# Seven-axis walking arm with two grapples and a floor port

**Who needs it**
An integrator is building a dry indoor test hall for one customer, with aluminium rails on floor and walls. The arm handles test loads there and walks from port to port by itself, so that one arm serves the whole hall.

**Work**
- Holds 5 kg at the free end at full stretch, from a floor or a wall port. Either end can be the base.
- The coupling must stay closed under that load.
- Bridges at least 1.7 m between coupling faces. Steps of 1 m are everyday work; full stretch lasts up to 15 s.
- Every axis turns at least 150° each way, at 60°/s. Full load at full stretch may slow it to 20°/s.

**Site**
- Between its joints, each limb must fit into a 160 mm slot in the rig. No cable may hang outside.
- The port bridges an open channel, 95 mm wide, between two rails. Slot nuts, M6, sit at (±58, ±100), (±134, ±70) and (±134, ±100) mm from its centre, x across the channel.
- Supply: 48 V DC, 480 W, and a two-channel stop circuit, both at the port.
- Arm with port: at most 55 kg, for two people and a light hoist.
- The integrator adds its own sensors: provide threaded mounting points on joints and limbs.

**Safety**
- Without power nothing drops and nothing lets go.
- The arm never frees both ends. A vacant port is dead.
- One stop button on the arm, to IEC 60947-5-1.
- A dead arm can be freed by hand.

**Business**
- 10 a year, at about €120,000 each with one port.
- Maker: a small robot workshop. Its mills have three axes, and special tooling may cost €10,000 in all.

# The design

## What standing on either end demands

1. **The worst pose is level, at full stretch, with 5 kg.** The arm beyond the second axis amounts to about 33 kg·m. The torque there is 33 × 9.81 + 5 × 9.81 × 1.69 ≈ 405 N m. On a wall port the coupling face lies 276 mm further back: 405 + 45 × 9.81 × 0.276 ≈ 527 N m. Either end can be the base, so J7, J6 and J5 must bear what J1, J2 and J3 bear.

2. **Stretched length is 1,968 mm between coupling faces** (276 + 708 + 708 + 276). An arm of just 1.7 m would bridge the longest gap dead straight, with no freedom left to dock. This one does it with a bent elbow, between ports that face each other.

3. **The joints sit beside each other.** A forked elbow would keep the limbs in line, but their 140 mm flanges, 84 mm from the axis, would meet at a bend of about 100°, short of the 150° asked. With offsets of 192, 188 and 192 mm the limbs pass each other, and the bending joints reach ±165°.

## One cartridge, seven times

4. **All joints share one cartridge.** Smaller ones toward the elbow would save mass, but need a second set of every piece. J3 and J5 differ in their output flange and slip ring; the rest is alike, 70 a year, which serves the price.

5. **The slot sets the gear.** The strain wave set, size 32, is 110 mm across, and its bolted flanges bring the limb to 140 mm. The next size is 135 mm across and would make 165 mm. Size 32 at 160:1 gives 178 N m rated and 484 N m peak.

6. **What each axis needs and gets**

| Axes | Worst torque, about | Motor without end | Gear rated / peak |
|---|---|---|---|
| J1, J2, J6, J7 | 405 N m; the root joint on a wall port up to 430 N m | 250 N m | 178 / 484 N m |
| J3, J5 | 200 N m | 250 N m | 178 / 484 N m |
| J4 | 190 N m | 250 N m | 178 / 484 N m |

   The frameless motor gives 2.4 N m: 2.4 × 160 × 0.65 ≈ 250 N m. A 1 m step takes about 217 N m at the root. Above 250 N m the planner allows 20 s at a time, then rests the joint on its brake, and keeps each cycle's cubic mean under the gear's rating.

7. **Full speed and full load are not had together.** 60°/s is 10 rpm, or 1,600 rpm at the motor. At 405 N m it would take 405 × 1.05 / 0.65 ≈ 650 W, above the port's 480 W. The planner limits that lift to 25°/s, or about 270 W, which leaves power for the windings' losses, the other joints and the boards.

8. **One crossed roller bearing, 70 × 100 × 13, carries each output.** At about 446 N m of tilt its load is 2 × 446 / 0.0842 = 10.6 kN, or 11 kN with the weight. Its static rating is 27.7 kN, a safety of 2.5.

9. **A spring-applied brake sits on each motor shaft.** 4 N m × 160 = 640 N m, about 1.5 times the 430 N m that a wall port can ask of the root joint.

10. **Stops are lugs on the two flanges.** At 484 N m they press with 484 / 0.0658 = 7.4 kN on 8.5 × 3.2 mm, or 270 MPa. That is about the yield of 6061, so gear seat and output flange are 7075. J3 and J5 have slip rings and need no stop.

## Housings and limbs

11. **Six equal T-shaped housings are investment cast in A356-T6.** Milling them from billet would take many set-ups on three axes and turn most of the block into chips. Only the bore, lip, faces and holes are machined.

12. **Each limb is two equal half shells of 6061.** A tube would be stiffer, but boards and wires would be out of reach. The open halves suit a three-axis mill. A loose centring ring lets either half lift off sideways with the arm in one piece.

13. **Raised pads with M3 threads** on housings and limbs take the integrator's sensors. The hall is dry, so seams and caps have no gaskets.

## Holding on to a port

14. **Three hooks, one screw.** Magnets would need power to hold, or power to let go of a strong permanent pull. Three separate drives could close unevenly. One gear motor turns an M10 screw; its nut lifts and lowers the tails of three hooks, which grip under the port ring. The thread locks itself.

15. **Clamp force.** A wall port asks for 527 N m. At a friction of 0.2, a motor that shuts with 3 N m would keep the face closed only up to 425 N m, so this one shuts with 4 N m. That gives 3.08 kN in the screw, and 3.08 × 48 / (6 + 0.2 × 31) ≈ 12.1 kN at the hooks. The face then stays closed up to 425 × 4 / 3 ≈ 567 N m. At a friction of 0.15 the nut meets the nose's floor, which ends the clamp at 16 kN, or about 750 N m. Each hook's shank then stands 5,333 × 13.15 / 189 + 5,333 / 126 ≈ 413 MPa. Soft 420 steel yields at about 345 MPa, so the hooks are hardened to 50 HRC. At a friction of 0.1 the screw bears 5.2 kN: about 130 MPa in its neck, twist included, where 303 steel yields at 205 MPa. Its bearing, with a contact angle of 25°, counts that thrust as 0.76 × 5.2 ≈ 4 kN, against 5 kN static. Three lugs take shear and twist.

16. **Freeing a dead arm.** A 4 mm hexagon bit reaches the screw through the middle of the port, from the open channel. A rescue pendant, which belongs to the rig, plugs into either grapple, brings a battery and lowers one joint at a time. Before a latch or a brake is freed, the arm hangs in the hoist by two 1 t round slings, which come with it. One is choked round each limb, in a protective sleeve, close below the limb's upper flange, or beside the elbow's flange if the limb lies level; sensors there come off first. The flange stands 12 mm out, so the limb can't slip through. Hung like this, the arm loads its joints and limbs less than when it stretches from a port. What lies beyond the slings can still swing, so people stand clear of it.

## Wires and safe states

17. **The bus runs inside**, through a 15 mm bore in every joint: 48 V, CAN, the stop chain and two interlock lines. In the limbs' roll joints it passes a slip ring; elsewhere it twists.

18. **The stop chain returns through the latched grapple** and holds the port's two switches on, so a vacant port is dead. One channel gates the motor drivers, the other their supplies. The button sits in the elbow's cap.

19. **Each grapple tells the other that it is seated, locked and fed.** Under power, a latch opens only on that signal, or on the pendant's key.

## Making

- **Turned, then milled or drilled:** flanges, gear seats, retainers, motor plates and cases, couplings, noses. Their fits lie on one axis.
- **Milled:** port plate, marker arms, limb shells, clevises, hooks. Pockets open toward the cutter. The hooks are hardened afterwards.
- **Laser cut:** cap rings, shims, bearing keepers, marker tiles.
- **Printed in PA12:** caps, pods, fins, guide blocks. Moulds would use up the tooling money.
- **Bought:** gears, motors, bearings, brakes, encoders, slip rings, seals, latch motors, cameras, sensors, contact blocks, stop button.

## Assembly and service

1. Build and wire each cartridge on the bench. Slide it into its housing, or lay it in a half shell and close the limb over it.
2. Bolt the joints together from one grapple shell outward, threading each bus section.
3. Build both latches, and shim their hooks on a master port.
4. Fit latches, pods and caps, then latch the arm to its port.

For service, a cap opens a joint's drive board, and a half shell opens a limb.

## Check against the brief

The model that follows doesn't reach 1.7 m between ports on the same floor, and can't be released until the buyer has settled how far apart floor ports stand, and the coupling's load in a stop has been worked out.

| Target | Verdict |
|---|---|
| 5 kg at full stretch | Joints: met by calculation for a load centred at the coupling face, 405 N m, or about 430 at the root joint on a wall port, against 484 N m peak; beyond the rated torque, so only in short spells. The coupling is the weak point, see the next line |
| Coupling stays closed | Floor port: met by calculation for a still arm up to a friction of 0.2, about 430 against 567 N m. Wall port: not shown, as 527 N m leaves only 8% on an assumed friction. On either port a stop adds to this, and a brake alone can put 640 N m on a joint: that load is to be worked out before release, and grease and clamp force are to be tested. If the face would open, the latch needs a stronger motor, with screw and bearing to suit, and past 750 N m also a deeper nose floor and a new check of the hooks |
| 1.7 m bridge | Met between ports that face each other, 1,968 mm. Missed between two ports on the same floor, whose axes can be only about 1.5 m apart (2 × 708 mm along the limbs, and at most 572 mm beside them). Question to the buyer: can ports on the same floor stand closer than 1.5 m? Limbs about 95 mm longer would just reach 1.7 m, but load the coupling further and bring the root joint on a wall port to about 430 × 803 / 708 ≈ 488 N m, past the gear's peak of 484 N m, so the arm would have to lose weight first |
| 1 m steps, 15 s at stretch | To be tested; steps exceed the gear's rated 178 N m for part of the cycle, whose cubic mean must be worked out first |
| ±150° | Axis travel met, ±165° at least; near a full fold the planner must turn a grapple's pods clear of the limb |
| 60°/s; 20°/s loaded | 60 and 25°/s calculated, to be tested |
| 160 mm slots, no cable outside | Met, 140 mm between the joints; no wires outside |
| Rail nuts | Met, twelve M6 |
| 48 V, 480 W | Held by the planner, to be tested |
| 55 kg | Budget 41 kg; the pieces add up to about 47 kg. To be weighed |
| Mounting points | Met, M3 |
| Holds without power | Brakes 640 N m, self-locking latch; to be tested |
| Never both ends free, dead vacant port | To be tested |
| Stop button | One, in a 16.2 mm panel hole to the standard; the bought switch's certificate is to be checked |
| Freed by hand | Latch: only from under the port; the bit must also turn the latch motor backward, to be tested. A brake whose drive board has failed is lifted only at that board. Either release can let the arm fall, so it must hang in the hoist first, by a sling round each limb |
| €120,000 | Not costed; served by the common cartridge, cast housings and printed covers. The housings' casting tool has yet to be priced against the €10,000 for tooling |

One more trade-off: the flange screws beside the barrels have no access holes, so they need a torque wrench with a stub hexagon insert.

design.py (build123d, millimetres) builds the pieces and their assembly, and ends with product, the parts list, where each made piece names the folder of its shop programs. Its other words: bodies: what moves as one, the first standing still; joins: how the copies of a body hold; joints: a tree, each at 0 in the pose drawn; stops: copies that meet at the end of a range; loops: pins that close a linkage; couples: gears, screws, belts and cables; order: each copy with the way it comes from, and how far; show: about six seconds of the product at work; stands: false if it is held, hung or bolted down; mounted: what a wall, door or bench holds; part_of: the larger machine; yearly: how many are made in a year; spec: the ratings, loads, sizes and flows of such a product; drives: what moves each axis; tools: tool points with their payload; harnesses: wires and cables with their ends, holds and runs, cut to length. Part 1 of 4:

FILE: design.py
"""Seven-axis walking arm with a grapple at each end, latched to its floor port."""

import math

from build123d import *


# ---- Axes. A joint's frame has z = 0 on its output face, z toward its cap and x along its side branch.
POSE = (34, -45, -70, -93, 54, -41, 70)  # J1 to J7, from the stretched arm
TRAVEL = (170, 165, 358.5, 165, 358.5, 165, 170)  # each way from the stretched arm
BRANCH_Z, BRANCH_X = 108, 84  # the side branch's axis and face
LINK_END = 540  # from a roll joint's output face to the link's far face
FIT, SLIP, PRESS = 0.02, 0.08, 0.01  # off the radius of a close pilot and of an easy one, and a press fit's interference on the radius
SNUG = 0.006  # the same for a ball bearing's ring, which must keep its play: m5, N6
CLOSE = 0.005  # off the radius of the pilots that centre the gear
LEAD = 0.5  # lead-in chamfers
NIP = 0.2  # the output bearing's outer ring stands so far out of its seat, which is more than ring and seat scatter: the retainer bears on the ring alone
HUB_NIP = 0.1  # the same for its inner ring, whose hub is faced to suit ring and clamp disc as measured: the flexspline's screws draw the disc down onto the hub
KEEPER_NIP = 0.04  # the same under the thin keeper of the motor's bearing, whose seat is faced to suit the ring as measured
PITCH = {2.5: 0.45, 3: 0.5, 4: 0.7, 5: 0.8, 6: 1.0, 8: 1.25, 10: 1.5}  # ISO metric coarse
CLEAR = {3: 3.4, 4: 4.5, 5: 5.5, 6: 6.6, 8: 9}  # ISO 273 medium
SINK = {3: 6.8, 5: 9, 6: 11}  # for the heads

# ---- The flange that all joints share
FLANGE_R, BARREL_R, PILOT_R, PILOT_H = 70, 58, 56, 2.5
SPIGOT_R = PILOT_R - SLIP
BOLT_R = 64
CLOCK_R, CLOCK_D, CLOCK_DEEP, CLOCK_SEAT, CLOCK_HOLE = 65, 4, 5, 4.03, 4.2  # the clocking dowels are bonded, so that they leave no stress in the rims
RIM_T, SEAT_Z, HOUSING_Z, FOOT_T, BRANCH_T = 10, 17, 28, 6, 7
STOP_R, STOP_Z, STOP_ARC, STOP_ROOT = 61.5, (10.8, 14), 9, 0.762  # the two stop lugs meet a degree past the widest range: 270 MPa on their flanks at the gear's peak

# ---- Housing, cap ring and caps
HOUSING_TOP, ROOM_R, NECK_R, NECK_BORE_R, BLEND, FOOT_ROOT, BRANCH_ROOT = 176, 55.5, 54, 50, 10, 1, 4
BORED_TO, LIP_R, LIP_T, LIP_ROOT, CORE_EDGE = 87, 49, 6.5, 1, 1.5
BULKHEAD_R, HATCH_R, HATCH_Z = 58.5, 18, 139  # the barrel's wall runs on across the neck, with a hatch for the bus
RIB_X, RIB_SIDES = 52.5, (66, -66)  # a flat rib inside each flank of the neck
PAD_R, PAD_W, PAD_TOP, PAD_ROWS, PAD_COLUMN, PAD_SIDES = 62.5, 19, 90, (45, 55, 72, 82), 5, (90, 180, 270)
RING_T, RING_RI, RING_BOSS_R, BAR_X, BAR_W = 4.76, 53, 5.3, -15, 6  # the ring's bar takes a cable tie
CAP_Z = HOUSING_TOP + RING_T
CAP_R, CAP_H, CAP_WALL, CAP_FOOT, CAP_EDGE, CAP_SCREW_R, FLUTE_W = 56, 35, 2, 3, 5, 52.5, 7
FLUTES = (30, 70, 110, 150, 210, 250, 290, 330)
STOP_CAP_H, STOP_PANEL, PANEL_T, GUARD_H, GUARD_R, GUARD_GAP, STOP_HOLE = 25, 21, 3, 36, (30, 48), 22, 16.2

# ---- Link shell
LINK_FLANGE_T, FLAT_Y, FLAT_FROM, FLAT_TO, SCOOP = 9, 52, 155, 520, 6.35
FRAME_FIRST, FRAME_PITCH, FRAMES, FRAME_T = 105, 40, 11, 10
SEAM_X, SEAM_T, NOTCH_D = 53.5, 6, 6.35
BAY_R, BAY_Y, WAY_R, WAY_X, WAY_Y, WAY_CORNER = 56.5, 49, 55, 49.5, 48, 10  # bays and the way through the frames
LINK_RECESS = LINK_END - PILOT_H - LEAD  # for the centring ring
LINK_PAD_FROM = 40  # a turned groove parts pad and flange
FRAME_Z = [FRAME_FIRST + FRAME_PITCH * k for k in range(FRAMES)]
BAY_Z = [z + FRAME_PITCH / 2 for z in FRAME_Z[:-1]]
CONTROL_POSTS = [(x, z) for z in (BAY_Z[6], BAY_Z[8]) for x in (-18, 18)]
FLAT_HOLES = [(0, 245), (0, 475), (0, 410), (-4, 378), (3, 352), (-12, 323), (12, 323), (-19, 290), (19, 290), (0, 260), (-8, 229), (-19, 197), (0, 201), (19, 197),
              (-18, 417), (-18, 404), (18, 404), (-18, 390), (11, 379), (-17, 312), (8, 229), (-7, 173), (7, 173)]

# ---- Cartridge
RATIO = 160
ROLLER_Z, ROLLER_B, ROLLER_RI, ROLLER_RO = 18, 13, 35, 50  # crossed roller bearing 70 x 100 x 13
ROLLER_TOP, HUB_TOP, HUB_UNDER, SEAL_RI, SEAL_RO, SEAL_Z, SEAL_B = ROLLER_Z + ROLLER_B, 28.5, 18, 39, 44, 11.5, 5
WEB_T, WEB_R, WEB_ROOT = (7.5, 4), (SEAL_RI, 60), 3.969  # the web thickens toward the hub: 135 MPa in its root under 405 N m of tilt
RETAINER_R, RETAINER_Z, RETAINER_BOLT_R, RETAINER_THREAD = 61, 10.5, 54, 8
CUP_Z, CUP_BOSS_T, CUP_BORE_R, CUP_BOLT_R, CUP_ROOM_R = 36.2, 6.8, 13, 20, 43  # strain wave set, size 32
CUP_PILOT_TOP, CUP_DOWEL_R, CUP_DOWEL_Z, CUP_DOWEL_HOLE = CUP_Z + 4, 22.5, 22.5, 5.03
SPLINE_Z, SPLINE_TOP, SPLINE_R, SPLINE_BOLT_R, COLLAR_R, COLLAR_H = 60, 74, 55, 50, 55.9, 3
WAIST_R, WAIST_Z, LIGHTENING_D = 45.5, (34.5, 52.5), 8
RIM_POCKET, RIM_POCKET_Z, RIM_POCKETS = (62.8, 9.6, 22), 20, range(-135, 180, 45)
CASE_BORE_R = 42.53  # the stator is bonded in
CASE_Z, CASE_FOOT, CASE_R, CASE_ROOF, CASE_SHOULDER, CASE_TOP, COIL_ROOM_R = 77, 81, 45, 119, 122, 124, (24, 41.3)
WINDOW_X, WINDOW_W, WINDOW_Z, WINDOW_CORNER = 32, 30, 116.5, 3.5  # where the motor's leads leave the case
STATOR_Z, STATOR_H, STATOR_R, ROTOR_RI, COIL_H = 87.5, 23, 42.5, 25.5, 5.5  # frameless motor 85 x 23
ROTOR_Z, ROTOR_TOP, COIL_TOP = STATOR_Z - 2, STATOR_Z + STATOR_H + 2, STATOR_Z + STATOR_H + COIL_H
BALL_Z, BALL_B, BALL_RI, BALL_RO = (76, ROTOR_TOP + 1), 7, 15, 21  # ball bearings 30 x 42 x 7: the lower is clamped and takes the wave generator's 250 N both ways, the upper floats
KEEPER_R, KEEPER_T, KEEPER_BOLT_R, BALL_BOSS_TOP = (BALL_RO - 1.5, 26), 1.21, 23.5, BALL_Z[0] + BALL_B + 1
SPRING_Z, SPRING_H, SPRING_R, SPRING_T = BALL_Z[1] + BALL_B, 2, (17.5, 20.8), 0.5  # the wave washer at its working height, 75 N
SHAFT_Z, SHAFT_TOP, SHAFT_R, SHAFT_BORE_R, SHAFT_HOLLOW = 56, 146, 14, 11, (ROTOR_Z + 2.5, ROTOR_TOP - 3)
CLIP_GROOVE_R, CLIP_GROOVE_W = 13.3, 1.6  # DIN 471, 28 mm
KEY_Z, KEY_W, KEY_L, KEY_FLOOR = (67, 133), 3, 10, 12.2  # DIN 6885 A 3 x 3 x 10, sized for the shaft's wall: 60 MPa on its flank at the motor's peak
KEY_SEAT = KEY_W - 2 * PRESS  # P9
BRAKE_R, BRAKE_BORE_R, BRAKE_TOP, BRAKE_HUB_Z, BRAKE_HEAD_Z, BRAKE_PILOT_H, POST_R = 35, 19.5, 141, 126, 139, 1.5, 31
MOTOR_RING_Z, MOTOR_GRUB_Z, READER_Z, OUTPUT_RING_Z, BOARD_T = 140.5, 143, 147, 149.2, 1.6
DRIVE_POST, DRIVE_STUD, DRIVE_R, DRIVE_HOLE_R, DRIVE_NOTCH_X, DRIVE_NOTCH_W = 11, 5, 47, 9, 31, 26
POST_THREAD, POST_FLOOR = 6, 2  # a male-female standoff is tapped so deep, but keeps so much metal over its stud
DRIVE_Z = READER_Z + BOARD_T + DRIVE_POST
SLEEVE_Z, SLEEVE_TOP, SLEEVE_R, SLEEVE_BORE_R, SLEEVE_HEAD_R = HUB_UNDER - 2, 156, 8.5, 7.5, 10.5
STEADY_RO, STEADY_B, SHAFT_SEAL_B = 11.5, 4, 3  # ball bearing 17 x 23 x 4 and seal 17 x 23 x 3, between sleeve and shaft
STEADY_Z = SHAFT_TOP - STEADY_B
BUSH_L, BUSH_BORE_R, MOUTH_R, MOUTH_TOP = 10, 2.4, 4.5, 164
SLIP_POST, SLIP_PLATE_T, SLIP_FLANGE_R, SLIP_FLANGE_T, SLIP_R, SLIP_H, SLIP_STUB_Z = 12, 2.28, 22, 2.5, 11, 34, 158
SLIP_PLATE_Z = DRIVE_Z + BOARD_T + SLIP_POST
SLIP_Z = SLIP_PLATE_Z + SLIP_PLATE_T

# ---- Port. A grapple's frame is that of the port that it is latched to.
PLATE_L, PLATE_W, PLATE_T, PLATE_CORNER, PLATE_EDGE, PLATE_HOLE_R = 292, 234, 12, 6, 1, 20
PLATE_WINDOW, PLATE_LAND_R, RAIL_SCREW_L = (40, 50, 122, 88), 103, 20
PLATE_POCKET_R, PLATE_POCKET_DEEP, ARM_POCKET_X, ARM_POCKET, ARM_POCKET_DEEP = (31, 80), 9.5, 184, (108, 86, 8), 8.5  # underneath
END_POCKET_X, END_POCKET = 120, (42, 58, 8)  # underneath
RAIL_SCREWS = [(sx * x, sy * y) for sx in (1, -1) for sy in (1, -1) for x, y in ((134, 100), (58, 100), (134, 70))]
SPARE_HOLES = [(sx * x, sy * 102) for sx in (1, -1) for sy in (1, -1) for x in (82, 110)]
ARM_X, ARM_END, ARM_BULGE, ARM_W, ARM_T, ARM_SCREWS, ARM_STUD = 110, 243, 8, 92, 10, [(124, -36), (124, 36)], (244, 0)
ARM_HOLES, ARM_HOLE_D = [(124, -23), (124, 23)], 4
TILE_T, LARGE_TILE, LARGE_TILE_X, SMALL_TILE, SMALL_TILE_X = 0.61, 82, 192, 30, 129
PORT_R, FACE_Z, LEDGE_X, LEDGE_Z, LUG_X, PORT_BORE_R, PORT_CORNER, SLOT_W = 100, 47, 70, 27, 76, 78, 10, 62
LUG_W, LUG_H, LUG_CREST, LUG_PLAY, LUG_LEAD_Z, PORT_HEAD_Z, PORT_DOWEL_DEEP = 66, 12, 8, 0.1, FACE_Z + 2, FACE_Z - 6.5, 8
LUG_POCKET, LUG_POCKET_Z = (89, 13, 26), FACE_Z - 3  # radius, width and angle of the pocket under each lug
RELIEF_W, RELIEF_H, RAMP_W, RAMP_L, RAMP_ANGLE = 58, 6, 4, 66, 30  # under each lug, and on each ledge
LUGS, HOOKS = (270, 30, 150), (330, 90, 210)
DOWEL_D, DOWEL_HOLE = 5, 5.1
DOWEL_SEAT = DOWEL_D - 2 * PRESS
PORT_BOARD_R, PORT_BOARD_Z, CONTACT_R, PORT_BOLT_R, PORT_DOWEL_R = 31, 15, 20, 92, 93
# The plate bridges the open channel between two rails. From there a hexagon bit, 50 long, reaches up through the port's middle and turns the lead screw by hand.
RELEASE_HOLE, RELEASE_KEY, RELEASE_DEEP = 6, 4, 5

# ---- Grapple
RING_TOP, RING_BORE_R, TIE_BOLT_R, TIE_BOLT_Z = 66, 87, 93, 53
RING_POCKET, RING_POCKET_Z = (93.5, 8, 26), FACE_Z + 4  # radius, width and angle of the pocket between each pair of screws
DECK_Z, DECK_TOP, DECK_HOLE_R, BODY_TOP, BODY_ROOM_R, BODY_LIP_R, BODY_LIP_H, BOSS_R = 64, 69, 26, 102, 95, 96.7, 2, 6.5
SHELL_R, SHELL_WAIST_R, SHELL_TOP, CREASE_Z, SHOULDER_R, SHOULDER_BLEND, SHELL_WALL, SHELL_FOOT_TOP = 101, 98, 215, 154, 84, 11, 3.6, 113
POCKET_DEEP, POCKET_CORNER, POCKET_ROOT = 2, 8, 1.2
UPPER_POCKET, LOWER_POCKET = (156, 202, 41, 34), (107, 150, 35, 35)  # from, to, half widths there
LEAD_NOTCH_Y, LEAD_NOTCH_W, LEAD_NOTCH_Z = 8, 14, 92
POD_X, POD_Y, POD_Z, POD_KNEE, POD_TOP, POD_WALL, WING_R = 152, 28, 68, 164, 192, 3, 137
POD_SCREWS, FIN_SCREWS, SIDE_SCREW_Z, POD_SCREW_R, FIN_SCREW_R = (338, 324, 202, 216), (60, 120), 93, 105, 101.5
WING_HEEL_X, WING_TIP_X, WING_TIP_Z = 98, 37, 96  # the wing's underside rises to a point, which ends 2 thick
POD_BLEND, HOOD_W, HOOD_H, SERVICE_W, SERVICE_H = 4, 44, 4, 22, 6
CAMERA_X, CAMERA_SCREW_Y, LAMP_Y, LAMP_Z, LAMP_PITCH = 130, 19, -19, 141, 11
CAMERA_SCREWS, FIN_REACH = [(0, -CAMERA_SCREW_Y), (0, CAMERA_SCREW_Y)], 142

# ---- Latch
# Thread, pivots, tails and toes run in MoS2 grease. Shutting with 4 N m clamps 12.1 kN at a friction of 0.2, and 16 kN at 0.15, where the nose's floor stops the nut, so the ring's face stays closed up to 567 and 750 N m.
LATCH_TORQUE, PIN_D = 4, 6
PIN_SEAT = PIN_D - 2 * PRESS
PIVOT_X, PIVOT_Z, PIVOT_L, HOOK_HUB_R, HOOK_W, BLADE_W, BLADE_TOP, BLADE_ROOT = 67, 55, 30, 6.5, 14, 44, 39, 3.048
SHANK_X, TOE, TOE_CREST, TOE_CROWN, SPUR_X, SPUR_TOP = (58.5, 67.5), 7, 3, 10, 85.5, 59.5
TAIL_X, TAIL_Z, TAIL_R, TAIL_ROOM_X, TAIL_ROOM_DEEP = 19, 47, 4, 45, 3
CLEVIS_L, CLEVIS_W, CLEVIS_Z, CLEVIS_ROOF, CLEVIS_GAP = 24, 38, 47.6, 61.8, 14.3
SHIM_T = 0.46  # lapped to suit on a master port, until the three toes meet their ledges within 0.02
CLEVIS_TOP = DECK_Z - SHIM_T
CLEVIS_SCREWS = [(PIVOT_X - 7.5, 13), (PIVOT_X + 7.5, -13)]
NOSE_R, NOSE_Z, NOSE_MOUTH_R, NOSE_WALL_Z, NOSE_BOLT_R, NOSE_SLOT_W, NOSE_SLOT_Z = 36, 14, 32, 31.5, 30, 15, 42
CAM_R, CAM_Z, CAM_H, CAM_NECK_R, CAM_STROKE, GUIDE_R = 24, 39, 16, 12, 17, 18
CAM_SPARE = 2.5  # stroke in hand when the hooks meet the ledges: it takes up tolerances and wear, draws the grapple tight, and limits the clamp to 16 kN at most
NOSE_FLOOR = CAM_Z - CAM_SPARE
TOWER_Z, TOWER_TOP, TOWER_R, TOWER_T, TOWER_LID, THRUST_Z, GRUB_Z = CAM_Z + CAM_H + CAM_STROKE, 100, 21, 7, 4, 76, 92
THRUST_RI, THRUST_RO, THRUST_B = 12.5, 18.5, 10  # bearing 3805, for up to 5.2 kN of thrust
THRUST_TOP, SCREW_HUB_R, SCREW_HUB_Z = THRUST_Z + THRUST_B, 9, GRUB_Z - 3
SOCKET_D, SOCKET_CORE, SOCKET_Z, KEY_HOLE, GUIDE_HOLE, HOOK_BORE = 8.02, 7.8, TOWER_TOP - 21, 6, DOWEL_D + 0.2, PIN_D + 0.03
NOSE_THREAD, CONTACT_THREAD = 10, 8
NOSE_FLUTE_R, NOSE_FLUTE_W, NOSE_FLUTE_Z, CONTACT_LEAD_R = 26, 12, NOSE_WALL_Z - 0.5, 29  # the contact block's leads leave its back, and go straight up one of these flutes
BLOCK_X, BLOCK_R, BLOCK_TOE_R, BLOCK_Z, BLOCK_KNEE, BLOCK_W, BLOCK_WALL = 37, PORT_BORE_R - 0.6, 70, 17, 29, 58, 3
BLOCK_SCREWS, BUS_HOLE_X, BUS_HOLE_D = [(50, -19), (50, 19)], 45, 12
RESISTOR_Y, RESISTOR_BODY, RESISTOR_L, RESISTOR_FOOT, RESISTOR_FEET = -71, (49, 14.2, 14.8), 70, 2, [(19.85, 10.7), (-19.85, -10.7)]  # aluminium-housed, 50 W
LATCH_BOARD_Z, LATCH_BOARD_R, LATCH_BOARD_Y, LATCH_POSTS = DECK_TOP + 12, (38, 82), -14, [(60, -7), (-60, -7), (38, 60), (-38, 60)]

# ---- Nets of the plugs, pin by pin, and where the plugs stand on the boards
BUS = ("+48V", "+48V", "CAN_H", "STO_A", "HELD1", "GUARD_A", "GND", "GND", "CAN_L", "STO_B", "HELD2", "GUARD_B")
RIG_BUS = ("RIG", "RIG", "LINK_H", "RIG_A", "SEEN_A", "GND", "GND", "LINK_L", "RIG_B", "SEEN_B")  # before the port's fuse
PIN_BUS = ("PINS", "PINS", "LINK_H", "PILOT_A", "PILOT_B", "GND", "GND", "LINK_L", "PILOT_A", "PILOT_B")  # before a grapple's diode
PHASES, HALL, BRAKE_COIL = ("U", "V", "W"), ("+5V", "GND", "HALL1", "HALL2", "HALL3", "WINDING"), ("COIL", "BRAKE")
BISS = ("+5V", "GND", *[f"{line}{k}_{pole}" for k in (1, 2) for line in ("CLOCK", "DATA") for pole in "HL"])
STOP_LOOP, SENSOR, CAMERA, LAMP = ("FEED_A", "STO_A", "FEED_B", "STO_B"), ("+12V", "GND", "GAP{}"), ("+5V", "GND", "TX{}", "RX{}"), ("+5V", "GND", "RED", "GREEN", "BLUE")
SERVICE = ("BATTERY", "BATTERY", "GND", "GND", "SERVICE_H", "SERVICE_L", "GRIP_A", "GRIP_B", "KEY")
LATCH_PLUGS = {"contacts": (-45, -2), "bus": (0, 46), "motor": (30, 34), "sensor 1": (46, -6), "sensor 2": (-57, 5), "sensor 3": (57, 5), "camera 1": (74, 2), "camera 2": (-74, 2),
               "lamp 1": (72, 17), "lamp 2": (-72, 17), "service": (-63, 34), "resistor": (68, 31)}
STOP_PLUG, LYING_MIDDLE, PEG_BACK, PEG_Y, PEG_D = (28, -20), 6.34, 4.6, 5.35, 3  # Micro-Fit 43045-1200, from its mouth
AXIS_PLUG_X, MOTOR_PLUG_Y, PLUG_R, PLUG_AT = -35, 36.5, 40.5, {"Hall": -50, "brake": 42, "encoder": 226}

UP = (Align.CENTER, Align.CENTER, Align.MIN)
DOWN = (Align.CENTER, Align.CENTER, Align.MAX)
OUT = (Align.MIN, Align.CENTER, Align.MIN)


def turn(point, angle):
    c, s = math.cos(math.radians(angle)), math.sin(math.radians(angle))
    return (point[0] * c - point[1] * s, point[0] * s + point[1] * c, *point[2:])


def circle(r, count, start=0):
    return [turn((r, 0), start + 360 * k / count) for k in range(count)]


FLANGE_BOLTS, RETAINER_BOLTS = circle(BOLT_R, 8, 22.5), circle(RETAINER_BOLT_R, 12)
CUP_BOLTS, CUP_DOWELS, SPLINE_BOLTS = circle(CUP_BOLT_R, 8), circle(CUP_DOWEL_R, 4, 22.5), circle(SPLINE_BOLT_R, 12, 15)
CLOCKING, KEEPER_BOLTS, LIGHTENING_HOLES = [(-CLOCK_R, 0)], circle(KEEPER_BOLT_R, 4, 45), circle(SPLINE_BOLT_R, 12)
BRAKE_BOLTS, POSTS, SLIP_BOLTS = circle(POST_R, 3, 90), circle(POST_R, 3, 30), circle(17.5, 3, 30)
CAP_BOLTS = [turn((CAP_SCREW_R, 0), a) for a in FLUTES]
TIE_BOLTS = [turn((TIE_BOLT_R, 0), a + side) for a in HOOKS for side in (-22, 22)]
PORT_BOLTS = [turn((PORT_BOLT_R, 0), a + side) for a in LUGS for side in (-27, 27)]
PORT_DOWELS = [turn((PORT_DOWEL_R, 0), a + side) for a, side in zip(LUGS[1:], (-35, 35))]
PORT_POSTS, NOSE_BOLTS, CONTACT_BOLTS, GEARBOX_BOLTS = circle(26, 3, 90), circle(NOSE_BOLT_R, 3, 60), circle(28, 3), circle(14, 4, 45)
CONTACTS, RESISTOR_BOLTS = circle(CONTACT_R, len(PIN_BUS)), [(x, RESISTOR_Y + y) for x, y in RESISTOR_FEET]
GUIDE_PIN, BUS_HOLE = turn((GUIDE_R, 0), LUGS[1]), turn((BUS_HOLE_X, 0), LUGS[0])
# Sensors of 2.5 mm range, which assures 0.6 on aluminium and 1.4 on the hooks' steel. Each is set with a feeler gauge on the master port, and locked by its nut.
SENSORS = [turn((79, -24, FACE_Z + 0.3), HOOKS[0]),  # seated: over the port's face
           turn((50, 0, DECK_Z - 1), HOOKS[2]),  # open: over a hook's tail
           turn((SPUR_X - 3.5, 0, SPUR_TOP + 1.2), HOOKS[0])]  # locked: over a hook's spur, which nears it as the hook draws tight, to 0.3 at the stroke's end


# ---- Features that many pieces share


def outline(points, plane=Plane.XZ):
    """A closed sketch through the points; a third number chamfers that corner."""
    with BuildSketch(plane) as sketch:
        with BuildLine():
            Polyline(*corners(points), close=True)
        make_face()
    return sketch.sketch


def corners(points):
    found = []
    for before, here, after in zip([points[-1], *points], points, [*points[1:], points[0]]):
        if len(here) == 2:
            found.append(here)
            continue
        for other in (before, after):
            share = here[2] / math.dist(here[:2], other[:2])
            found.append((here[0] + (other[0] - here[0]) * share, here[1] + (other[1] - here[1]) * share))
    return found


def band(r0, r1, z0, z1):
    return [(r0, z0), (r1, z0), (r1, z1), (r0, z1)]


def drill(points, way, d, depth):
    with Locations(*[Plane(p, z_dir=way) for p in points]):
        Cylinder(d / 2, depth, align=UP, mode=Mode.SUBTRACT)


def through(spots, d, z0, z1):
    drill([(x, y, z0) for x, y in spots], (0, 0, 1), d, z1 - z0)


def blind_thread(spots, z, way, size, depth):
    """Tapped holes along z; the core hole runs on for two pitches."""
    points = [(x, y, z) for x, y in spots]
    drill(points, (0, 0, way), size, depth)
    drill(points, (0, 0, way), size - PITCH[size], depth + 2 * PITCH[size])


def lip_seal(ri, ro, z, wide):
    """Before it is fitted; its open side looks along z."""
    top, lip, case, wall = z + wide, ri - 0.06 * wide, ro + 0.1, 0.3 * wide
    return [(ri + 0.4 * wall, z), (case, z), (case, top, wall / 3), (ro - wall, top), (ro - wall, z + wall), (ri + 1.2 * wall, z + wall), (ri + wall, top - wall / 3), (lip, top - wall / 3),
            (lip, top - 0.4 * wide)]


def clocking_seat(z, way):
    """A reamed blind hole; the drilled hole runs on."""
    points = [(x, y, z) for x, y in CLOCKING]
    drill(points, (0, 0, way), CLOCK_SEAT, CLOCK_DEEP)
    drill(points, (0, 0, way), CLOCK_D - 0.2, CLOCK_DEEP + 1)


def curved_pockets(pocket, z, angles):
    r, wide, arc = pocket
    with BuildLine() as track:
        CenterArc((0, 0), r, -arc / 2, arc)
    with BuildSketch(Plane.XY.offset(z)) as pockets:
        for a in angles:
            SlotArc(track.wire(), wide, rotation=a)
    return pockets.sketch


def keyway(z0, z1):
    with Locations((0, 0, z0)):
        Box(KEY_FLOOR + KEY_W + 0.2, KEY_W, z1 - z0, align=OUT, mode=Mode.SUBTRACT)


def ring(profile):
    with BuildPart() as piece:
        revolve(outline(profile), Axis.Z)
    return piece.part


# ---- Housings, links and caps

BRANCH_AXIS = Plane((0, 0, BRANCH_Z), x_dir=(0, 0, -1), z_dir=(1, 0, 0))
PAD_HOLES = [(PAD_R, y, z) for z in PAD_ROWS for y in (-PAD_COLUMN, PAD_COLUMN)]


def housing_outside(stock=0):
    """Barrel, neck, flanges and pads, with machining stock on the three faces."""
    with BuildPart() as body:
        with Locations((0, 0, HOUSING_Z - stock)):
            Cylinder(BARREL_R, HOUSING_TOP - HOUSING_Z + 2 * stock, align=UP, rotation=(0, 0, 180))
        with Locations(BRANCH_AXIS):
            Cylinder(NECK_R, BRANCH_X, align=UP)
        fillet(body.edges().filter_by(GeomType.BSPLINE), BLEND)
        with Locations((0, 0, HOUSING_Z - stock)):
            Cylinder(FLANGE_R, FOOT_T + stock, align=UP)
        with Locations(BRANCH_AXIS.offset(BRANCH_X - BRANCH_T)):
            Cylinder(FLANGE_R, BRANCH_T + stock, align=UP)
        for root, radius in (((0, 0, HOUSING_Z + FOOT_T), FOOT_ROOT), ((BRANCH_X - BRANCH_T, 0, BRANCH_Z), BRANCH_ROOT)):
            fillet([e for e in body.edges().filter_by(GeomType.CIRCLE) if e.radius < BOLT_R and math.dist(e.arc_center, root) < 0.01], radius)
        pad = [(ROOM_R, HOUSING_Z + 1), (PAD_R, HOUSING_Z + 1), (PAD_R, PAD_TOP, 4), (ROOM_R, PAD_TOP)]
        for side in PAD_SIDES:
            extrude(outline(pad, Plane.XZ.rotated((0, 0, side))), PAD_W / 2, both=True)
    return body.part


def barrel_room(z):
    """The cored room from z up to the lip, less the ribs."""
    with BuildPart() as room:
        with Locations((0, 0, z)):
            Cylinder(ROOM_R, HOUSING_TOP - LIP_T - z, align=UP, rotation=(0, 0, 180))
        fillet(room.edges().sort_by(Axis.Z)[-1], LIP_ROOT)
        for side in RIB_SIDES:
            extrude(outline(band(RIB_X, BARREL_R, BORED_TO, HOUSING_TOP), Plane.XZ.rotated((0, 0, side))), BARREL_R, both=True, mode=Mode.SUBTRACT)
    return room.part


def neck_room(x):
    """The cored room from the bulkhead out to x, and the hatch."""
    with BuildPart() as room:
        with Locations(BRANCH_AXIS):
            Cylinder(NECK_BORE_R, x, align=UP)
        Cylinder(BULKHEAD_R, HOUSING_TOP, align=UP, rotation=(0, 0, 180), mode=Mode.SUBTRACT)
        fillet(room.edges().filter_by(GeomType.BSPLINE), CORE_EDGE)
        with Locations(Plane((LIP_R, 0, HATCH_Z), z_dir=(1, 0, 0))):
            Cylinder(HATCH_R, x - LIP_R, align=UP)
    return room.part


def make_joint_housing():
    with BuildPart() as housing:
        add(housing_outside())
        add([barrel_room(HOUSING_Z), neck_room(BRANCH_X)], mode=Mode.SUBTRACT)
        bore = [(0, HOUSING_Z), (PILOT_R + LEAD, HOUSING_Z), (PILOT_R, HOUSING_Z + LEAD), (PILOT_R, BORED_TO), (LIP_R, BORED_TO), (LIP_R, HOUSING_TOP), (0, HOUSING_TOP)]
        revolve(outline(bore, Plane.XZ.rotated((0, 0, 180))), Axis.Z, mode=Mode.SUBTRACT)
        face, inward = (BRANCH_X, 0, BRANCH_Z), (-1, 0, 0)
        drill([face], inward, 2 * PILOT_R, PILOT_H + LEAD)
        drill([(BRANCH_X, y, BRANCH_Z + z) for y, z in FLANGE_BOLTS], inward, CLEAR[5], BRANCH_T)
        drill([(BRANCH_X, 0, BRANCH_Z + CLOCK_R)], inward, CLOCK_HOLE, BRANCH_T)
        through(FLANGE_BOLTS, CLEAR[5], HOUSING_Z, HOUSING_Z + FOOT_T)
        through(CLOCKING, CLOCK_HOLE, HOUSING_Z, HOUSING_Z + FOOT_T)
        through(CAP_BOLTS, 3, HOUSING_TOP - LIP_T, HOUSING_TOP)
        for side in PAD_SIDES:
            drill([turn(p, side) for p in PAD_HOLES], turn(inward, side), 3, 9)
    return housing.part


EDGE_BREAK = 0.25  # the link shells are too long for the tumbler, so their edges are broken on the mill


def link_section(r, half_x, half_y, z):
    """A round opening with flats, as the link has inside."""
    with BuildSketch(Plane.XY.offset(z)) as section:
        Circle(r, align=Align.CENTER)
        Rectangle(2 * half_x, 2 * half_y, mode=Mode.INTERSECT)
        fillet([v for v in section.vertices() if abs(v.Y) > 1], WAY_CORNER)
    return section.sketch


def make_link_shell():
    with BuildPart() as bay:
        extrude(link_section(BAY_R, BARREL_R, BAY_Y, 0), (FRAME_PITCH - FRAME_T) / 2, both=True)
        ends = bay.faces().sort_by(Axis.Z)
        fillet(ends[0].edges() + ends[-1].edges(), SCOOP)
    with BuildPart() as seat:
        Cylinder(PILOT_R, FRAME_FIRST - FRAME_T / 2, align=UP)
        fillet(seat.edges().sort_by(Axis.Z)[-1], SCOOP)
    foot, neck = HOUSING_Z + FOOT_T, LINK_END - LINK_FLANGE_T
    with BuildPart() as shell:
        revolve(outline([(0, LINK_PAD_FROM), (PAD_R, LINK_PAD_FROM, LEAD), (PAD_R, PAD_TOP, LEAD), (0, PAD_TOP)]), Axis.Z, 180)
        Box(2 * FLANGE_R, PAD_W, LINK_END, align=UP, mode=Mode.INTERSECT)
        revolve(outline([(0, foot), (PILOT_R, foot), (PILOT_R, HOUSING_Z, LEAD), (FLANGE_R, HOUSING_Z, LEAD), (FLANGE_R, foot, LEAD), (BARREL_R, foot), (BARREL_R, neck),
                         (FLANGE_R, neck, LEAD), (FLANGE_R, LINK_END, LEAD), (PILOT_R, LINK_END, LEAD), (PILOT_R, LINK_RECESS), (0, LINK_RECESS)]), Axis.Z, 180)
        extrude(link_section(WAY_R, WAY_X, WAY_Y, HOUSING_Z), LINK_END, mode=Mode.SUBTRACT)
        add(seat.part, rotation=(0, 0, -90), mode=Mode.SUBTRACT)
        with Locations(*[(0, 0, z) for z in BAY_Z]):
            add(bay.part, mode=Mode.SUBTRACT)
        with BuildSketch(Plane.YZ):
            with Locations((FLAT_Y, FLAT_FROM)):
                RectangleRounded(20, FLAT_TO - FLAT_FROM, SCOOP, align=Align.MIN)
        extrude(amount=BARREL_R, both=True, mode=Mode.SUBTRACT)
        with BuildSketch(Plane.XZ.offset(-SEAM_T)):
            with Locations(*[(x, z) for x in (-BARREL_R, BARREL_R) for z in FRAME_Z]):
                SlotCenterToCenter(2 * (BARREL_R - SEAM_X), NOTCH_D)
        extrude(amount=-30, mode=Mode.SUBTRACT)
        drill([(SEAM_X, 0, z) for z in FRAME_Z], (0, 1, 0), CLEAR[3], SEAM_T)
        drill([(-SEAM_X, 0, z) for z in FRAME_Z], (0, 1, 0), 3, SEAM_T)
        drill([(x, FLAT_Y, z) for x, z in FLAT_HOLES], (0, -1, 0), 3, 6)
        with Locations(*[Plane((x, FLAT_Y, z), z_dir=(0, 1, 0)) for x, z in CONTROL_POSTS]):
            CounterSinkHole(CLEAR[3] / 2, SINK[3] / 2, 5, 90)
        for side in (1, -1):
            drill([(side * PAD_R, PAD_COLUMN, z) for z in PAD_ROWS], (-side, 0, 0), 3, 9)
        through(FLANGE_BOLTS[:4], CLEAR[5], HOUSING_Z, foot)
        through(FLANGE_BOLTS[:4], 5, neck, LINK_END)
        with Locations((CLOCK_R, 0, HOUSING_Z), (-CLOCK_R, 0, HOUSING_Z)):  # half of the slot for the clocking dowel
            Box(2 * (FLANGE_R - CLOCK_R), CLOCK_HOLE, FOOT_T, align=UP, mode=Mode.SUBTRACT)
        middles = [(edge, edge @ 0.5) for edge in shell.edges()]
        pads = [edge for edge, p in middles if abs(math.hypot(p.X, p.Y) - PAD_R) < 0.01 and abs(p.Y - PAD_W / 2) < 0.01]
        slots = [edge for edge, p in middles if abs(p.X) > FLANGE_R - 1 and abs(p.Y - CLOCK_HOLE / 2) < 0.01]
        chamfer(pads + slots, EDGE_BREAK)  # the notches' mouths are deburred alike
    return shell.part


CENTRING_RING = [(PILOT_R - 3, LINK_RECESS), (SPIGOT_R, LINK_RECESS, LEAD), (SPIGOT_R, LINK_END + PILOT_H, LEAD), (PILOT_R - 3, LINK_END + PILOT_H)]


def make_centring_ring():
    """The link's pilot is a piece of its own, so that either shell lifts off sideways with the arm in one piece"""
    return ring(CENTRING_RING)


def make_cap_ring():
    with BuildPart() as plate:
        with BuildSketch(Plane.XY.offset(HOUSING_TOP)) as sketch:
            Circle(BARREL_R)
            Circle(RING_RI, mode=Mode.SUBTRACT)
            with Locations(*CAP_BOLTS):
                Circle(RING_BOSS_R)
            with Locations((BAR_X, 0)):
                Rectangle(BAR_W, 2 * RING_RI)
            fillet([v for v in sketch.vertices() if abs(v.Y) > 1], 2)
        extrude(amount=RING_T)
        through(CAP_BOLTS, CLEAR[3], HOUSING_TOP, CAP_Z)
    return plate.part


def fluted_cap(height, ceiling):
    with BuildPart() as cap:
        Cylinder(CAP_R, height, align=UP)
        fillet(cap.edges().sort_by(Axis.Z)[-1], CAP_EDGE)
        with BuildPart(mode=Mode.SUBTRACT) as room:
            Cylinder(CAP_R - CAP_WALL, ceiling, align=UP)
            fillet(room.edges().sort_by(Axis.Z)[-1], CAP_EDGE - CAP_WALL)
            with Locations(*[turn((CAP_R, 0), a) for a in FLUTES]):
                Cylinder(CAP_R - CAP_SCREW_R + FLUTE_W / 2 + CAP_WALL, height, align=UP, mode=Mode.SUBTRACT)
        with BuildSketch(Plane.XY.offset(CAP_FOOT)):
            for a in FLUTES:
                SlotCenterPoint(turn((CAP_SCREW_R + 5, 0), a), turn((CAP_SCREW_R, 0), a), FLUTE_W)
        extrude(amount=height, mode=Mode.SUBTRACT)
        through(CAP_BOLTS, CLEAR[3], 0, CAP_FOOT)
    return cap.part


def make_cap():
    return fluted_cap(CAP_H, CAP_H - CAP_WALL)


def make_stop_cap():
    inner, outer = GUARD_R
    with BuildPart() as cap:
        add(fluted_cap(STOP_CAP_H, STOP_CAP_H - CAP_WALL))
        through([(0, 0)], 2 * inner, STOP_PANEL, STOP_CAP_H)
        revolve(outline([(0, STOP_PANEL - PANEL_T), (inner, STOP_PANEL - PANEL_T), (inner + 4, STOP_CAP_H - 1), (outer, STOP_CAP_H - 1), (outer - 3, GUARD_H, 2), (inner + 1, GUARD_H, 2),
                         (inner - 3, STOP_PANEL), (0, STOP_PANEL)]), Axis.Z)
        gap = [(-GUARD_GAP / 2 + 4, STOP_CAP_H), (GUARD_GAP / 2 - 4, STOP_CAP_H), (GUARD_GAP / 2, GUARD_H), (-GUARD_GAP / 2, GUARD_H)]
        for a in (45, 135):  # finger gaps in the guard
            extrude(outline(gap, Plane.XZ.rotated((0, 0, a))), CAP_R, both=True, mode=Mode.SUBTRACT)
        through([(0, 0)], STOP_HOLE, 0, GUARD_H)  # IEC 60947-5-1 panel hole, 16 mm
    return cap.part


# ---- Made pieces of the cartridge, as turned profiles (radius, z, chamfer)

OUTPUT_FLANGE = [(PILOT_R - 3, -PILOT_H), (SPIGOT_R, -PILOT_H, LEAD), (SPIGOT_R, 0), (FLANGE_R, 0, LEAD), (FLANGE_R, STOP_Z[1], LEAD), (SEAL_RI, STOP_Z[1]), (SEAL_RI, ROLLER_Z, LEAD),
                 (ROLLER_RI, ROLLER_Z), (ROLLER_RI, HUB_TOP - HUB_NIP, LEAD), (CUP_BORE_R - CLOSE, HUB_TOP - HUB_NIP), (CUP_BORE_R - CLOSE, CUP_PILOT_TOP, LEAD), (SLEEVE_R, CUP_PILOT_TOP),
                 (SLEEVE_R, HUB_UNDER, LEAD), (29, HUB_UNDER), (33, 12), (35, 0, 1), (PILOT_R - 3, 0)]
GEAR_SEAT = [(RETAINER_R, STOP_Z[0], LEAD), (FLANGE_R, STOP_Z[0], LEAD), (FLANGE_R, HOUSING_Z, LEAD), (SPIGOT_R, HOUSING_Z), (SPIGOT_R, WAIST_Z[0]), (WAIST_R, WAIST_Z[0]), (WAIST_R, WAIST_Z[1]),
             (COLLAR_R, WAIST_Z[1]), (COLLAR_R, SPLINE_Z + COLLAR_H, 0.3), (SPLINE_R + CLOSE, SPLINE_Z + COLLAR_H), (SPLINE_R + CLOSE, SPLINE_Z), (CUP_ROOM_R, SPLINE_Z, LEAD), (CUP_ROOM_R, ROLLER_TOP),
             (ROLLER_RO, ROLLER_TOP), (ROLLER_RO, ROLLER_Z + NIP, LEAD), (RETAINER_R, ROLLER_Z + NIP)]
RETAINER = [(SEAL_RO, RETAINER_Z, LEAD), (RETAINER_R - SLIP, RETAINER_Z, 0.3), (RETAINER_R - SLIP, ROLLER_Z, LEAD), (SEAL_RO - 1, ROLLER_Z), (SEAL_RO - 1, SEAL_Z + SEAL_B), (SEAL_RO, SEAL_Z + SEAL_B)]
CLAMP_DISC = [(CUP_BORE_R + FIT, HUB_TOP, LEAD), (ROLLER_RI - 0.2, HUB_TOP, LEAD), (ROLLER_RI - 0.2, ROLLER_TOP), (SEAL_RI, ROLLER_TOP, 0.3), (SEAL_RI, CUP_Z - 1), (26, CUP_Z), (CUP_BORE_R + FIT, CUP_Z)]
MOTOR_PLATE = [(SPLINE_R + CLOSE, SPLINE_TOP - COLLAR_H), (COLLAR_R, SPLINE_TOP - COLLAR_H), (COLLAR_R, CASE_Z, LEAD), (CASE_BORE_R - CLOSE, CASE_Z), (CASE_BORE_R - CLOSE, CASE_Z + 1.5, 0.3),
               (KEEPER_R[1], CASE_Z + 1.5), (KEEPER_R[1], BALL_BOSS_TOP, LEAD), (KEEPER_R[0], BALL_BOSS_TOP), (KEEPER_R[0], BALL_Z[0] + BALL_B), (BALL_RO - SNUG, BALL_Z[0] + BALL_B),
               (BALL_RO - SNUG, BALL_Z[0] + KEEPER_NIP, 0.3), (CUP_ROOM_R - 4, BALL_Z[0] + KEEPER_NIP), (CUP_ROOM_R - 2, SPLINE_TOP + 1), (CUP_ROOM_R, SPLINE_TOP + 1), (CUP_ROOM_R, SPLINE_TOP),
               (SPLINE_R + CLOSE, SPLINE_TOP)]
# The rims of case and plate go into the housing's bore with heat paste, so that the motor's heat does not pass through the gear.
MOTOR_CASE = [(CASE_BORE_R, CASE_Z, LEAD), (SPIGOT_R, CASE_Z, 0.3), (SPIGOT_R, CASE_FOOT, LEAD), (CASE_R, CASE_FOOT), (CASE_R, CASE_SHOULDER, LEAD), (BRAKE_R, CASE_SHOULDER), (BRAKE_R, CASE_TOP, LEAD),
              (BRAKE_BORE_R - FIT, CASE_TOP), (BRAKE_BORE_R - FIT, CASE_TOP + BRAKE_PILOT_H, 0.3), (BALL_RO - 3, CASE_TOP + BRAKE_PILOT_H), (BALL_RO - 3, SPRING_Z + SPRING_H), (BALL_RO, SPRING_Z + SPRING_H),
              (BALL_RO, BALL_Z[1], LEAD), (COIL_ROOM_R[1], BALL_Z[1]), (COIL_ROOM_R[1], STATOR_Z + STATOR_H), (CASE_BORE_R, STATOR_Z + STATOR_H)]
HUB_SEAT_R, HUB_SEAT_TOP = SHAFT_R - CLOSE, BALL_Z[0] + 0.2  # the wave generator's hub bears on the inner ring, not on the shaft's step
MOTOR_SHAFT = [(STEADY_RO, SHAFT_Z, 0.3), (HUB_SEAT_R, SHAFT_Z, LEAD), (HUB_SEAT_R, SPLINE_Z - CLIP_GROOVE_W), (CLIP_GROOVE_R, SPLINE_Z - CLIP_GROOVE_W), (CLIP_GROOVE_R, SPLINE_Z),
               (HUB_SEAT_R, SPLINE_Z), (HUB_SEAT_R, HUB_SEAT_TOP), (BALL_RI + SNUG, HUB_SEAT_TOP, 0.3), (BALL_RI + SNUG, BALL_Z[0] + BALL_B), (BALL_RI + 1.5, BALL_Z[0] + BALL_B),
               (BALL_RI + 1.5, ROTOR_Z - 1), (ROTOR_RI + 1.5, ROTOR_Z - 1), (ROTOR_RI + 1.5, ROTOR_Z), (ROTOR_RI - FIT, ROTOR_Z), *band(ROTOR_RI - FIT, SHAFT_R, *SHAFT_HOLLOW),
               (ROTOR_RI - FIT, ROTOR_TOP, LEAD), (BALL_RI + 1.5, ROTOR_TOP), (BALL_RI + 1.5, BALL_Z[1]), (BALL_RI + SNUG, BALL_Z[1]), (BALL_RI + SNUG, BRAKE_HUB_Z, 0.3), (HUB_SEAT_R, BRAKE_HUB_Z),
               (HUB_SEAT_R, SHAFT_TOP, LEAD), (STEADY_RO - SNUG, SHAFT_TOP, 0.3), (STEADY_RO - SNUG, STEADY_Z), (SHAFT_BORE_R, STEADY_Z), (SHAFT_BORE_R, SHAFT_Z + SHAFT_SEAL_B),
               (STEADY_RO, SHAFT_Z + SHAFT_SEAL_B)]

CABLE_SLEEVE = [(SLEEVE_BORE_R, SLEEVE_Z), (SLEEVE_HEAD_R, SLEEVE_Z), (SLEEVE_HEAD_R, HUB_UNDER), (SLEEVE_R + FIT, HUB_UNDER), (SLEEVE_R + FIT, CUP_Z), (SLEEVE_R - CLOSE, CUP_Z + 1),
                (SLEEVE_R - CLOSE, SLEEVE_TOP, LEAD), (SLEEVE_BORE_R, SLEEVE_TOP)]


def stop_way(z, way):
    """What is milled off a collar that stands on the face at z: all but the stop lug."""
    with BuildPart() as room:
        revolve(outline(band(WEB_R[1], FLANGE_R + 1, z, z + way * RIM_T), Plane.XZ.rotated((0, 0, 180 + STOP_ARC / 2))), Axis.Z, 360 - STOP_ARC)
        fillet(room.edges().filter_by(GeomType.LINE).filter_by_position(Axis.Z, z - 0.1, z + 0.1), STOP_ROOT)
    return room.part


def flange_with(lug):
    with BuildSketch(Plane.XZ) as trough:
        Polygon(*zip(WEB_R, WEB_T), (WEB_R[1], STOP_Z[1]), (WEB_R[0], STOP_Z[1]), align=None)
        fillet(trough.vertices().sort_by(Axis.Y)[:2], WEB_ROOT)
    with BuildPart() as flange:
        revolve(outline(OUTPUT_FLANGE), Axis.Z)
        revolve(trough.sketch, Axis.Z, mode=Mode.SUBTRACT)
        revolve(outline(band(WEB_R[1], STOP_R if lug else FLANGE_R, RIM_T, STOP_Z[1])), Axis.Z, mode=Mode.SUBTRACT)
        if lug:
            add(stop_way(RIM_T, 1), mode=Mode.SUBTRACT)
        through(FLANGE_BOLTS, 5, 0, RIM_T)
        through(CUP_BOLTS, 8, HUB_UNDER, HUB_TOP)
        through(CUP_DOWELS, DOWEL_SEAT, HUB_UNDER, HUB_TOP)
        clocking_seat(0, 1)
    return flange.part


def make_output_flange():
    return flange_with(lug=True)


def make_roll_flange():
    """The output flange of a link's roll, which has no stop."""
    return flange_with(lug=False)


def make_gear_seat():
    with BuildPart() as seat:
        revolve(outline(GEAR_SEAT), Axis.Z)
        add(stop_way(SEAT_Z, -1), mode=Mode.SUBTRACT)
        extrude(curved_pockets(RIM_POCKET, RIM_POCKET_Z, RIM_POCKETS), HOUSING_Z - RIM_POCKET_Z, mode=Mode.SUBTRACT)
        through(FLANGE_BOLTS, 5, SEAT_Z, HOUSING_Z)
        through(SPLINE_BOLTS, 5, WAIST_Z[1], SPLINE_Z)
        through(LIGHTENING_HOLES, LIGHTENING_D, WAIST_Z[1], SPLINE_Z)
        clocking_seat(HOUSING_Z, -1)
        blind_thread(RETAINER_BOLTS, ROLLER_Z, 1, 4, RETAINER_THREAD)
    return seat.part


def make_bearing_retainer():
    with BuildPart() as retainer:
        revolve(outline(RETAINER), Axis.Z)
        through(RETAINER_BOLTS, CLEAR[4], RETAINER_Z, ROLLER_Z)
    return retainer.part


def make_clamp_disc():
    with BuildPart() as disc:
        revolve(outline(CLAMP_DISC), Axis.Z)
        through(CUP_BOLTS, CLEAR[8], HUB_TOP, CUP_Z)
        through(CUP_DOWELS, CUP_DOWEL_HOLE, HUB_TOP, CUP_Z)
    return disc.part


def make_motor_plate():
    with BuildPart() as plate:
        revolve(outline(MOTOR_PLATE), Axis.Z)
        through(SPLINE_BOLTS, CLEAR[5], SPLINE_TOP, CASE_Z)
        through(KEEPER_BOLTS, 2.5, BALL_Z[0], BALL_BOSS_TOP)
    return plate.part


def make_bearing_keeper():
    with BuildPart() as keeper:
        revolve(outline(band(*KEEPER_R, BALL_Z[0] - KEEPER_T, BALL_Z[0])), Axis.Z)
        through(KEEPER_BOLTS, 2.7, BALL_Z[0] - KEEPER_T, BALL_Z[0])  # ISO 273 fine
    return keeper.part


def make_motor_case():
    with BuildPart() as case:
        revolve(outline(MOTOR_CASE), Axis.Z)
        revolve(outline(band(*COIL_ROOM_R, BALL_Z[1], CASE_ROOF)), Axis.Z, mode=Mode.SUBTRACT)
        through(SPLINE_BOLTS, CLEAR[5], CASE_Z, CASE_FOOT)
        through(BRAKE_BOLTS, 3, CASE_ROOF, CASE_TOP)
        with BuildSketch(Plane.XY.offset(WINDOW_Z)):
            with PolarLocations(WINDOW_X + 10, 2):
                RectangleRounded(20, WINDOW_W, WINDOW_CORNER)
        extrude(amount=CASE_TOP - WINDOW_Z, mode=Mode.SUBTRACT)
    return case.part


def make_motor_shaft():
    with BuildPart() as shaft:
        revolve(outline(MOTOR_SHAFT), Axis.Z)
        with BuildSketch(Plane.YZ.offset(KEY_FLOOR)):
            with Locations(*[(0, z) for z in KEY_Z]):
                SlotOverall(KEY_L, KEY_SEAT, rotation=90)
        extrude(amount=KEY_W, mode=Mode.SUBTRACT)
    return shaft.part


def make_cable_sleeve():
    return ring(CABLE_SLEEVE)


def make_slip_ring_plate():
    with BuildPart() as plate:
        with BuildSketch(Plane.XY.offset(SLIP_PLATE_Z)) as sketch:
            Circle(SLIP_FLANGE_R)
            for x, y in POSTS:
                SlotCenterPoint((x / 2, y / 2), (x, y), 9)
            fillet(sketch.vertices().filter_by(lambda v: abs(math.hypot(v.X, v.Y) - SLIP_FLANGE_R) < 0.01 and abs(v.Y) > 1), 3)
        extrude(amount=SLIP_PLATE_T)
        through([(0, 0)], 2 * MOUTH_R + 3, SLIP_PLATE_Z, SLIP_Z)
        through(POSTS + SLIP_BOLTS, CLEAR[3], SLIP_PLATE_Z, SLIP_Z)
    return plate.part


# ---- Bought parts of the cartridge


def make_output_seal():
    return ring(lip_seal(SEAL_RI, SEAL_RO, SEAL_Z, SEAL_B))


def make_shaft_seal():
    return ring(lip_seal(SLEEVE_R, STEADY_RO, 0, SHAFT_SEAL_B))


def make_circular_spline():
    with BuildPart() as spline:
        revolve(outline([(40.7, SPLINE_Z), (SPLINE_R, SPLINE_Z, 1), (SPLINE_R, SPLINE_TOP, 1), (40.7, SPLINE_TOP)]), Axis.Z)
        through(SPLINE_BOLTS, CLEAR[5], SPLINE_Z, SPLINE_TOP)
    return spline.part


def make_flexspline():
    with BuildPart() as cup:
        revolve(outline([(CUP_BORE_R, CUP_Z, LEAD), (26, CUP_Z), (26, CUP_Z + 0.5), (39.9, CUP_Z + 0.5, 3.4), (39.9, SPLINE_Z - 1), (40.4, SPLINE_Z), (40.4, SPLINE_TOP), (38.9, SPLINE_TOP),
                         (38.9, CUP_Z + 1.5, 3), (26, CUP_Z + 1.5), (26, CUP_Z + CUP_BOSS_T), (CUP_BORE_R, CUP_Z + CUP_BOSS_T)]), Axis.Z)
        through(CUP_BOLTS, CLEAR[8], CUP_Z, CUP_Z + CUP_BOSS_T)
        through(CUP_DOWELS, CUP_DOWEL_HOLE, CUP_Z, CUP_Z + CUP_BOSS_T)
    return cup.part


def make_wave_generator():
    with BuildPart() as plug:
        revolve(outline([(SHAFT_R, SPLINE_Z), (38.6, SPLINE_Z, LEAD), (38.6, SPLINE_TOP), (35.6, SPLINE_TOP), (35.6, SPLINE_TOP - 4), (31, SPLINE_TOP - 4), (31, SPLINE_TOP), (27, SPLINE_TOP),
                         (27, SPLINE_Z + 5), (19, SPLINE_Z + 5), (19, SPLINE_TOP), (BALL_RI + 1.5, SPLINE_TOP), (BALL_RI + 1.5, BALL_Z[0]), (SHAFT_R, BALL_Z[0], LEAD)]), Axis.Z)
        keyway(SPLINE_Z, BALL_Z[0])
    return plug.part


def make_key():
    with BuildPart() as key:
        with BuildSketch(Plane.YZ):
            SlotOverall(KEY_L, KEY_W, rotation=90)
        extrude(amount=KEY_W)
    return key.part


def make_circlip(r0, r1, thick):
    with BuildPart() as clip:
        revolve(outline(band(r0, r1, 0, thick)), Axis.Z, 335)
    return clip.part


def make_ball_rings(ri, ro, wide):
    """Inner and outer ring of a ball bearing; its balls are drawn as one ridge on the inner ring."""
    ball = 0.53 * (ro - ri)
    mid, low, high = ri + 0.6 * ball, (wide - ball) / 2, (wide + ball) / 2

    def track(r):
        return [(r, 0), (r, low), (mid + ball / 2, low), (mid + 0.85 * ball, wide / 2), (mid + ball / 2, high), (r, high), (r, wide)]

    return ring([(ri, 0, 0.3), *track(mid), (ri, wide, 0.3)]), ring([(ro, 0, 0.3), *track(mid + 0.2), (ro, wide, 0.3)])


def make_wave_spring():
    wave = (SPRING_H - SPRING_T) / 2
    rims = [Edge.make_spline([turn((r, 0, wave + wave * math.cos(math.radians(3 * a))), a) for a in range(0, 360, 10)], periodic=True) for r in SPRING_R]
    with BuildPart() as washer:
        extrude(Face.make_surface_from_curves(*rims), SPRING_T, dir=(0, 0, 1))
    return washer.part


def make_brake_body():
    with BuildPart() as body:
        revolve(outline([(BRAKE_BORE_R, CASE_TOP), (BRAKE_R, CASE_TOP), (BRAKE_R, BRAKE_TOP, LEAD), (BRAKE_BORE_R, BRAKE_TOP), *band(BRAKE_BORE_R, 28, CASE_TOP + 5, CASE_TOP + 2)]), Axis.Z)
        through(BRAKE_BOLTS, CLEAR[3], CASE_TOP, BRAKE_TOP)
        through(BRAKE_BOLTS, 6, BRAKE_HEAD_Z, BRAKE_TOP)
        through(POSTS, 3, BRAKE_TOP - 8, BRAKE_TOP)
    return body.part


def make_brake_disc():
    with BuildPart() as disc:
        revolve(outline([(SHAFT_R, BRAKE_HUB_Z, LEAD), (19, BRAKE_HUB_Z), (19, CASE_TOP + 2.2), (27.5, CASE_TOP + 2.2), (27.5, CASE_TOP + 4.8), (19, CASE_TOP + 4.8), (19, MOTOR_RING_Z),
                         (SHAFT_R, MOTOR_RING_Z)]), Axis.Z)
        keyway(BRAKE_HUB_Z, MOTOR_RING_Z)
    return disc.part


def make_motor_encoder_ring():
    with BuildPart() as wheel:
        revolve(outline([(SHAFT_R, MOTOR_RING_Z), (SHAFT_R + 4.5, MOTOR_RING_Z), (SHAFT_R + 4.5, READER_Z - 2), (25, READER_Z - 2), (25, READER_Z - 0.6), (SHAFT_R, READER_Z - 0.6)]), Axis.Z)
        drill([(0, 0, MOTOR_GRUB_Z)], (-1, 0, 0), 3, 20)
    return wheel.part


def make_output_encoder_ring():
    with BuildPart() as wheel:
        revolve(outline([(SLEEVE_R, OUTPUT_RING_Z), (25, OUTPUT_RING_Z), (25, OUTPUT_RING_Z + 1.4), (SLEEVE_R + 4.5, OUTPUT_RING_Z + 1.4), (SLEEVE_R + 4.5, SLEEVE_TOP), (SLEEVE_R, SLEEVE_TOP)]), Axis.Z)
        drill([(0, 0, OUTPUT_RING_Z + 4)], (-1, 0, 0), 3, 20)
    return wheel.part


def make_encoder_reader():
    with BuildPart() as reader:
        revolve(outline(band(SLEEVE_R + 1, BRAKE_R, READER_Z, READER_Z + BOARD_T)), Axis.Z)
        through(POSTS, 3.2, READER_Z, READER_Z + BOARD_T)
    return reader.part


def make_cable_bush():
    top = SLEEVE_Z + BUSH_L
    return ring([(BUSH_BORE_R, SLEEVE_Z - 1.5, 1), (SLEEVE_R + 1, SLEEVE_Z - 1.5), (SLEEVE_R + 1, SLEEVE_Z), (SLEEVE_BORE_R + 0.1, SLEEVE_Z), (SLEEVE_BORE_R + 0.1, top, 1), (BUSH_BORE_R, top, 1)])


def make_mouth_bush():
    """It keeps the bus off the sleeve's edge, and in the links it drives the slip ring."""
    foot = SLEEVE_TOP - 6
    return ring([(MOUTH_R, foot, 1.5), (SLEEVE_BORE_R + 0.1, foot, 1), (SLEEVE_BORE_R + 0.1, SLEEVE_TOP), (SLEEVE_R - 0.3, SLEEVE_TOP), (SLEEVE_R - 0.3, MOUTH_TOP, LEAD), (MOUTH_R, MOUTH_TOP, 2)])


def make_slip_ring_stator():
    with BuildPart() as stator:
        revolve(outline([(MOUTH_R + 0.3, 0), (SLIP_FLANGE_R, 0), (SLIP_FLANGE_R, SLIP_FLANGE_T), (SLIP_R, SLIP_FLANGE_T), (SLIP_R, SLIP_H, 1), (0, SLIP_H), (0, SLIP_H - 3), (MOUTH_R + 0.3, SLIP_H - 3)]), Axis.Z)
        through(SLIP_BOLTS, CLEAR[3], 0, SLIP_FLANGE_T)
    return stator.part


def make_slip_ring_rotor():
    return ring([(0, SLIP_STUB_Z), (MOUTH_R + 0.1, SLIP_STUB_Z, LEAD), (MOUTH_R + 0.1, SLIP_Z + SLIP_H - 3.2), (0, SLIP_Z + SLIP_H - 3.2)])


# ---- Grapple

SHELL_OUTSIDE = [(SHELL_WAIST_R, BODY_TOP), (SHELL_R, BODY_TOP + 3), (SHELL_R, CREASE_Z), (SHOULDER_R, SHELL_TOP)]
SHELL_INSIDE = [(80, SHELL_TOP - BRANCH_T), (83.3, 204), (SHELL_R - SHELL_WALL, CREASE_Z)]
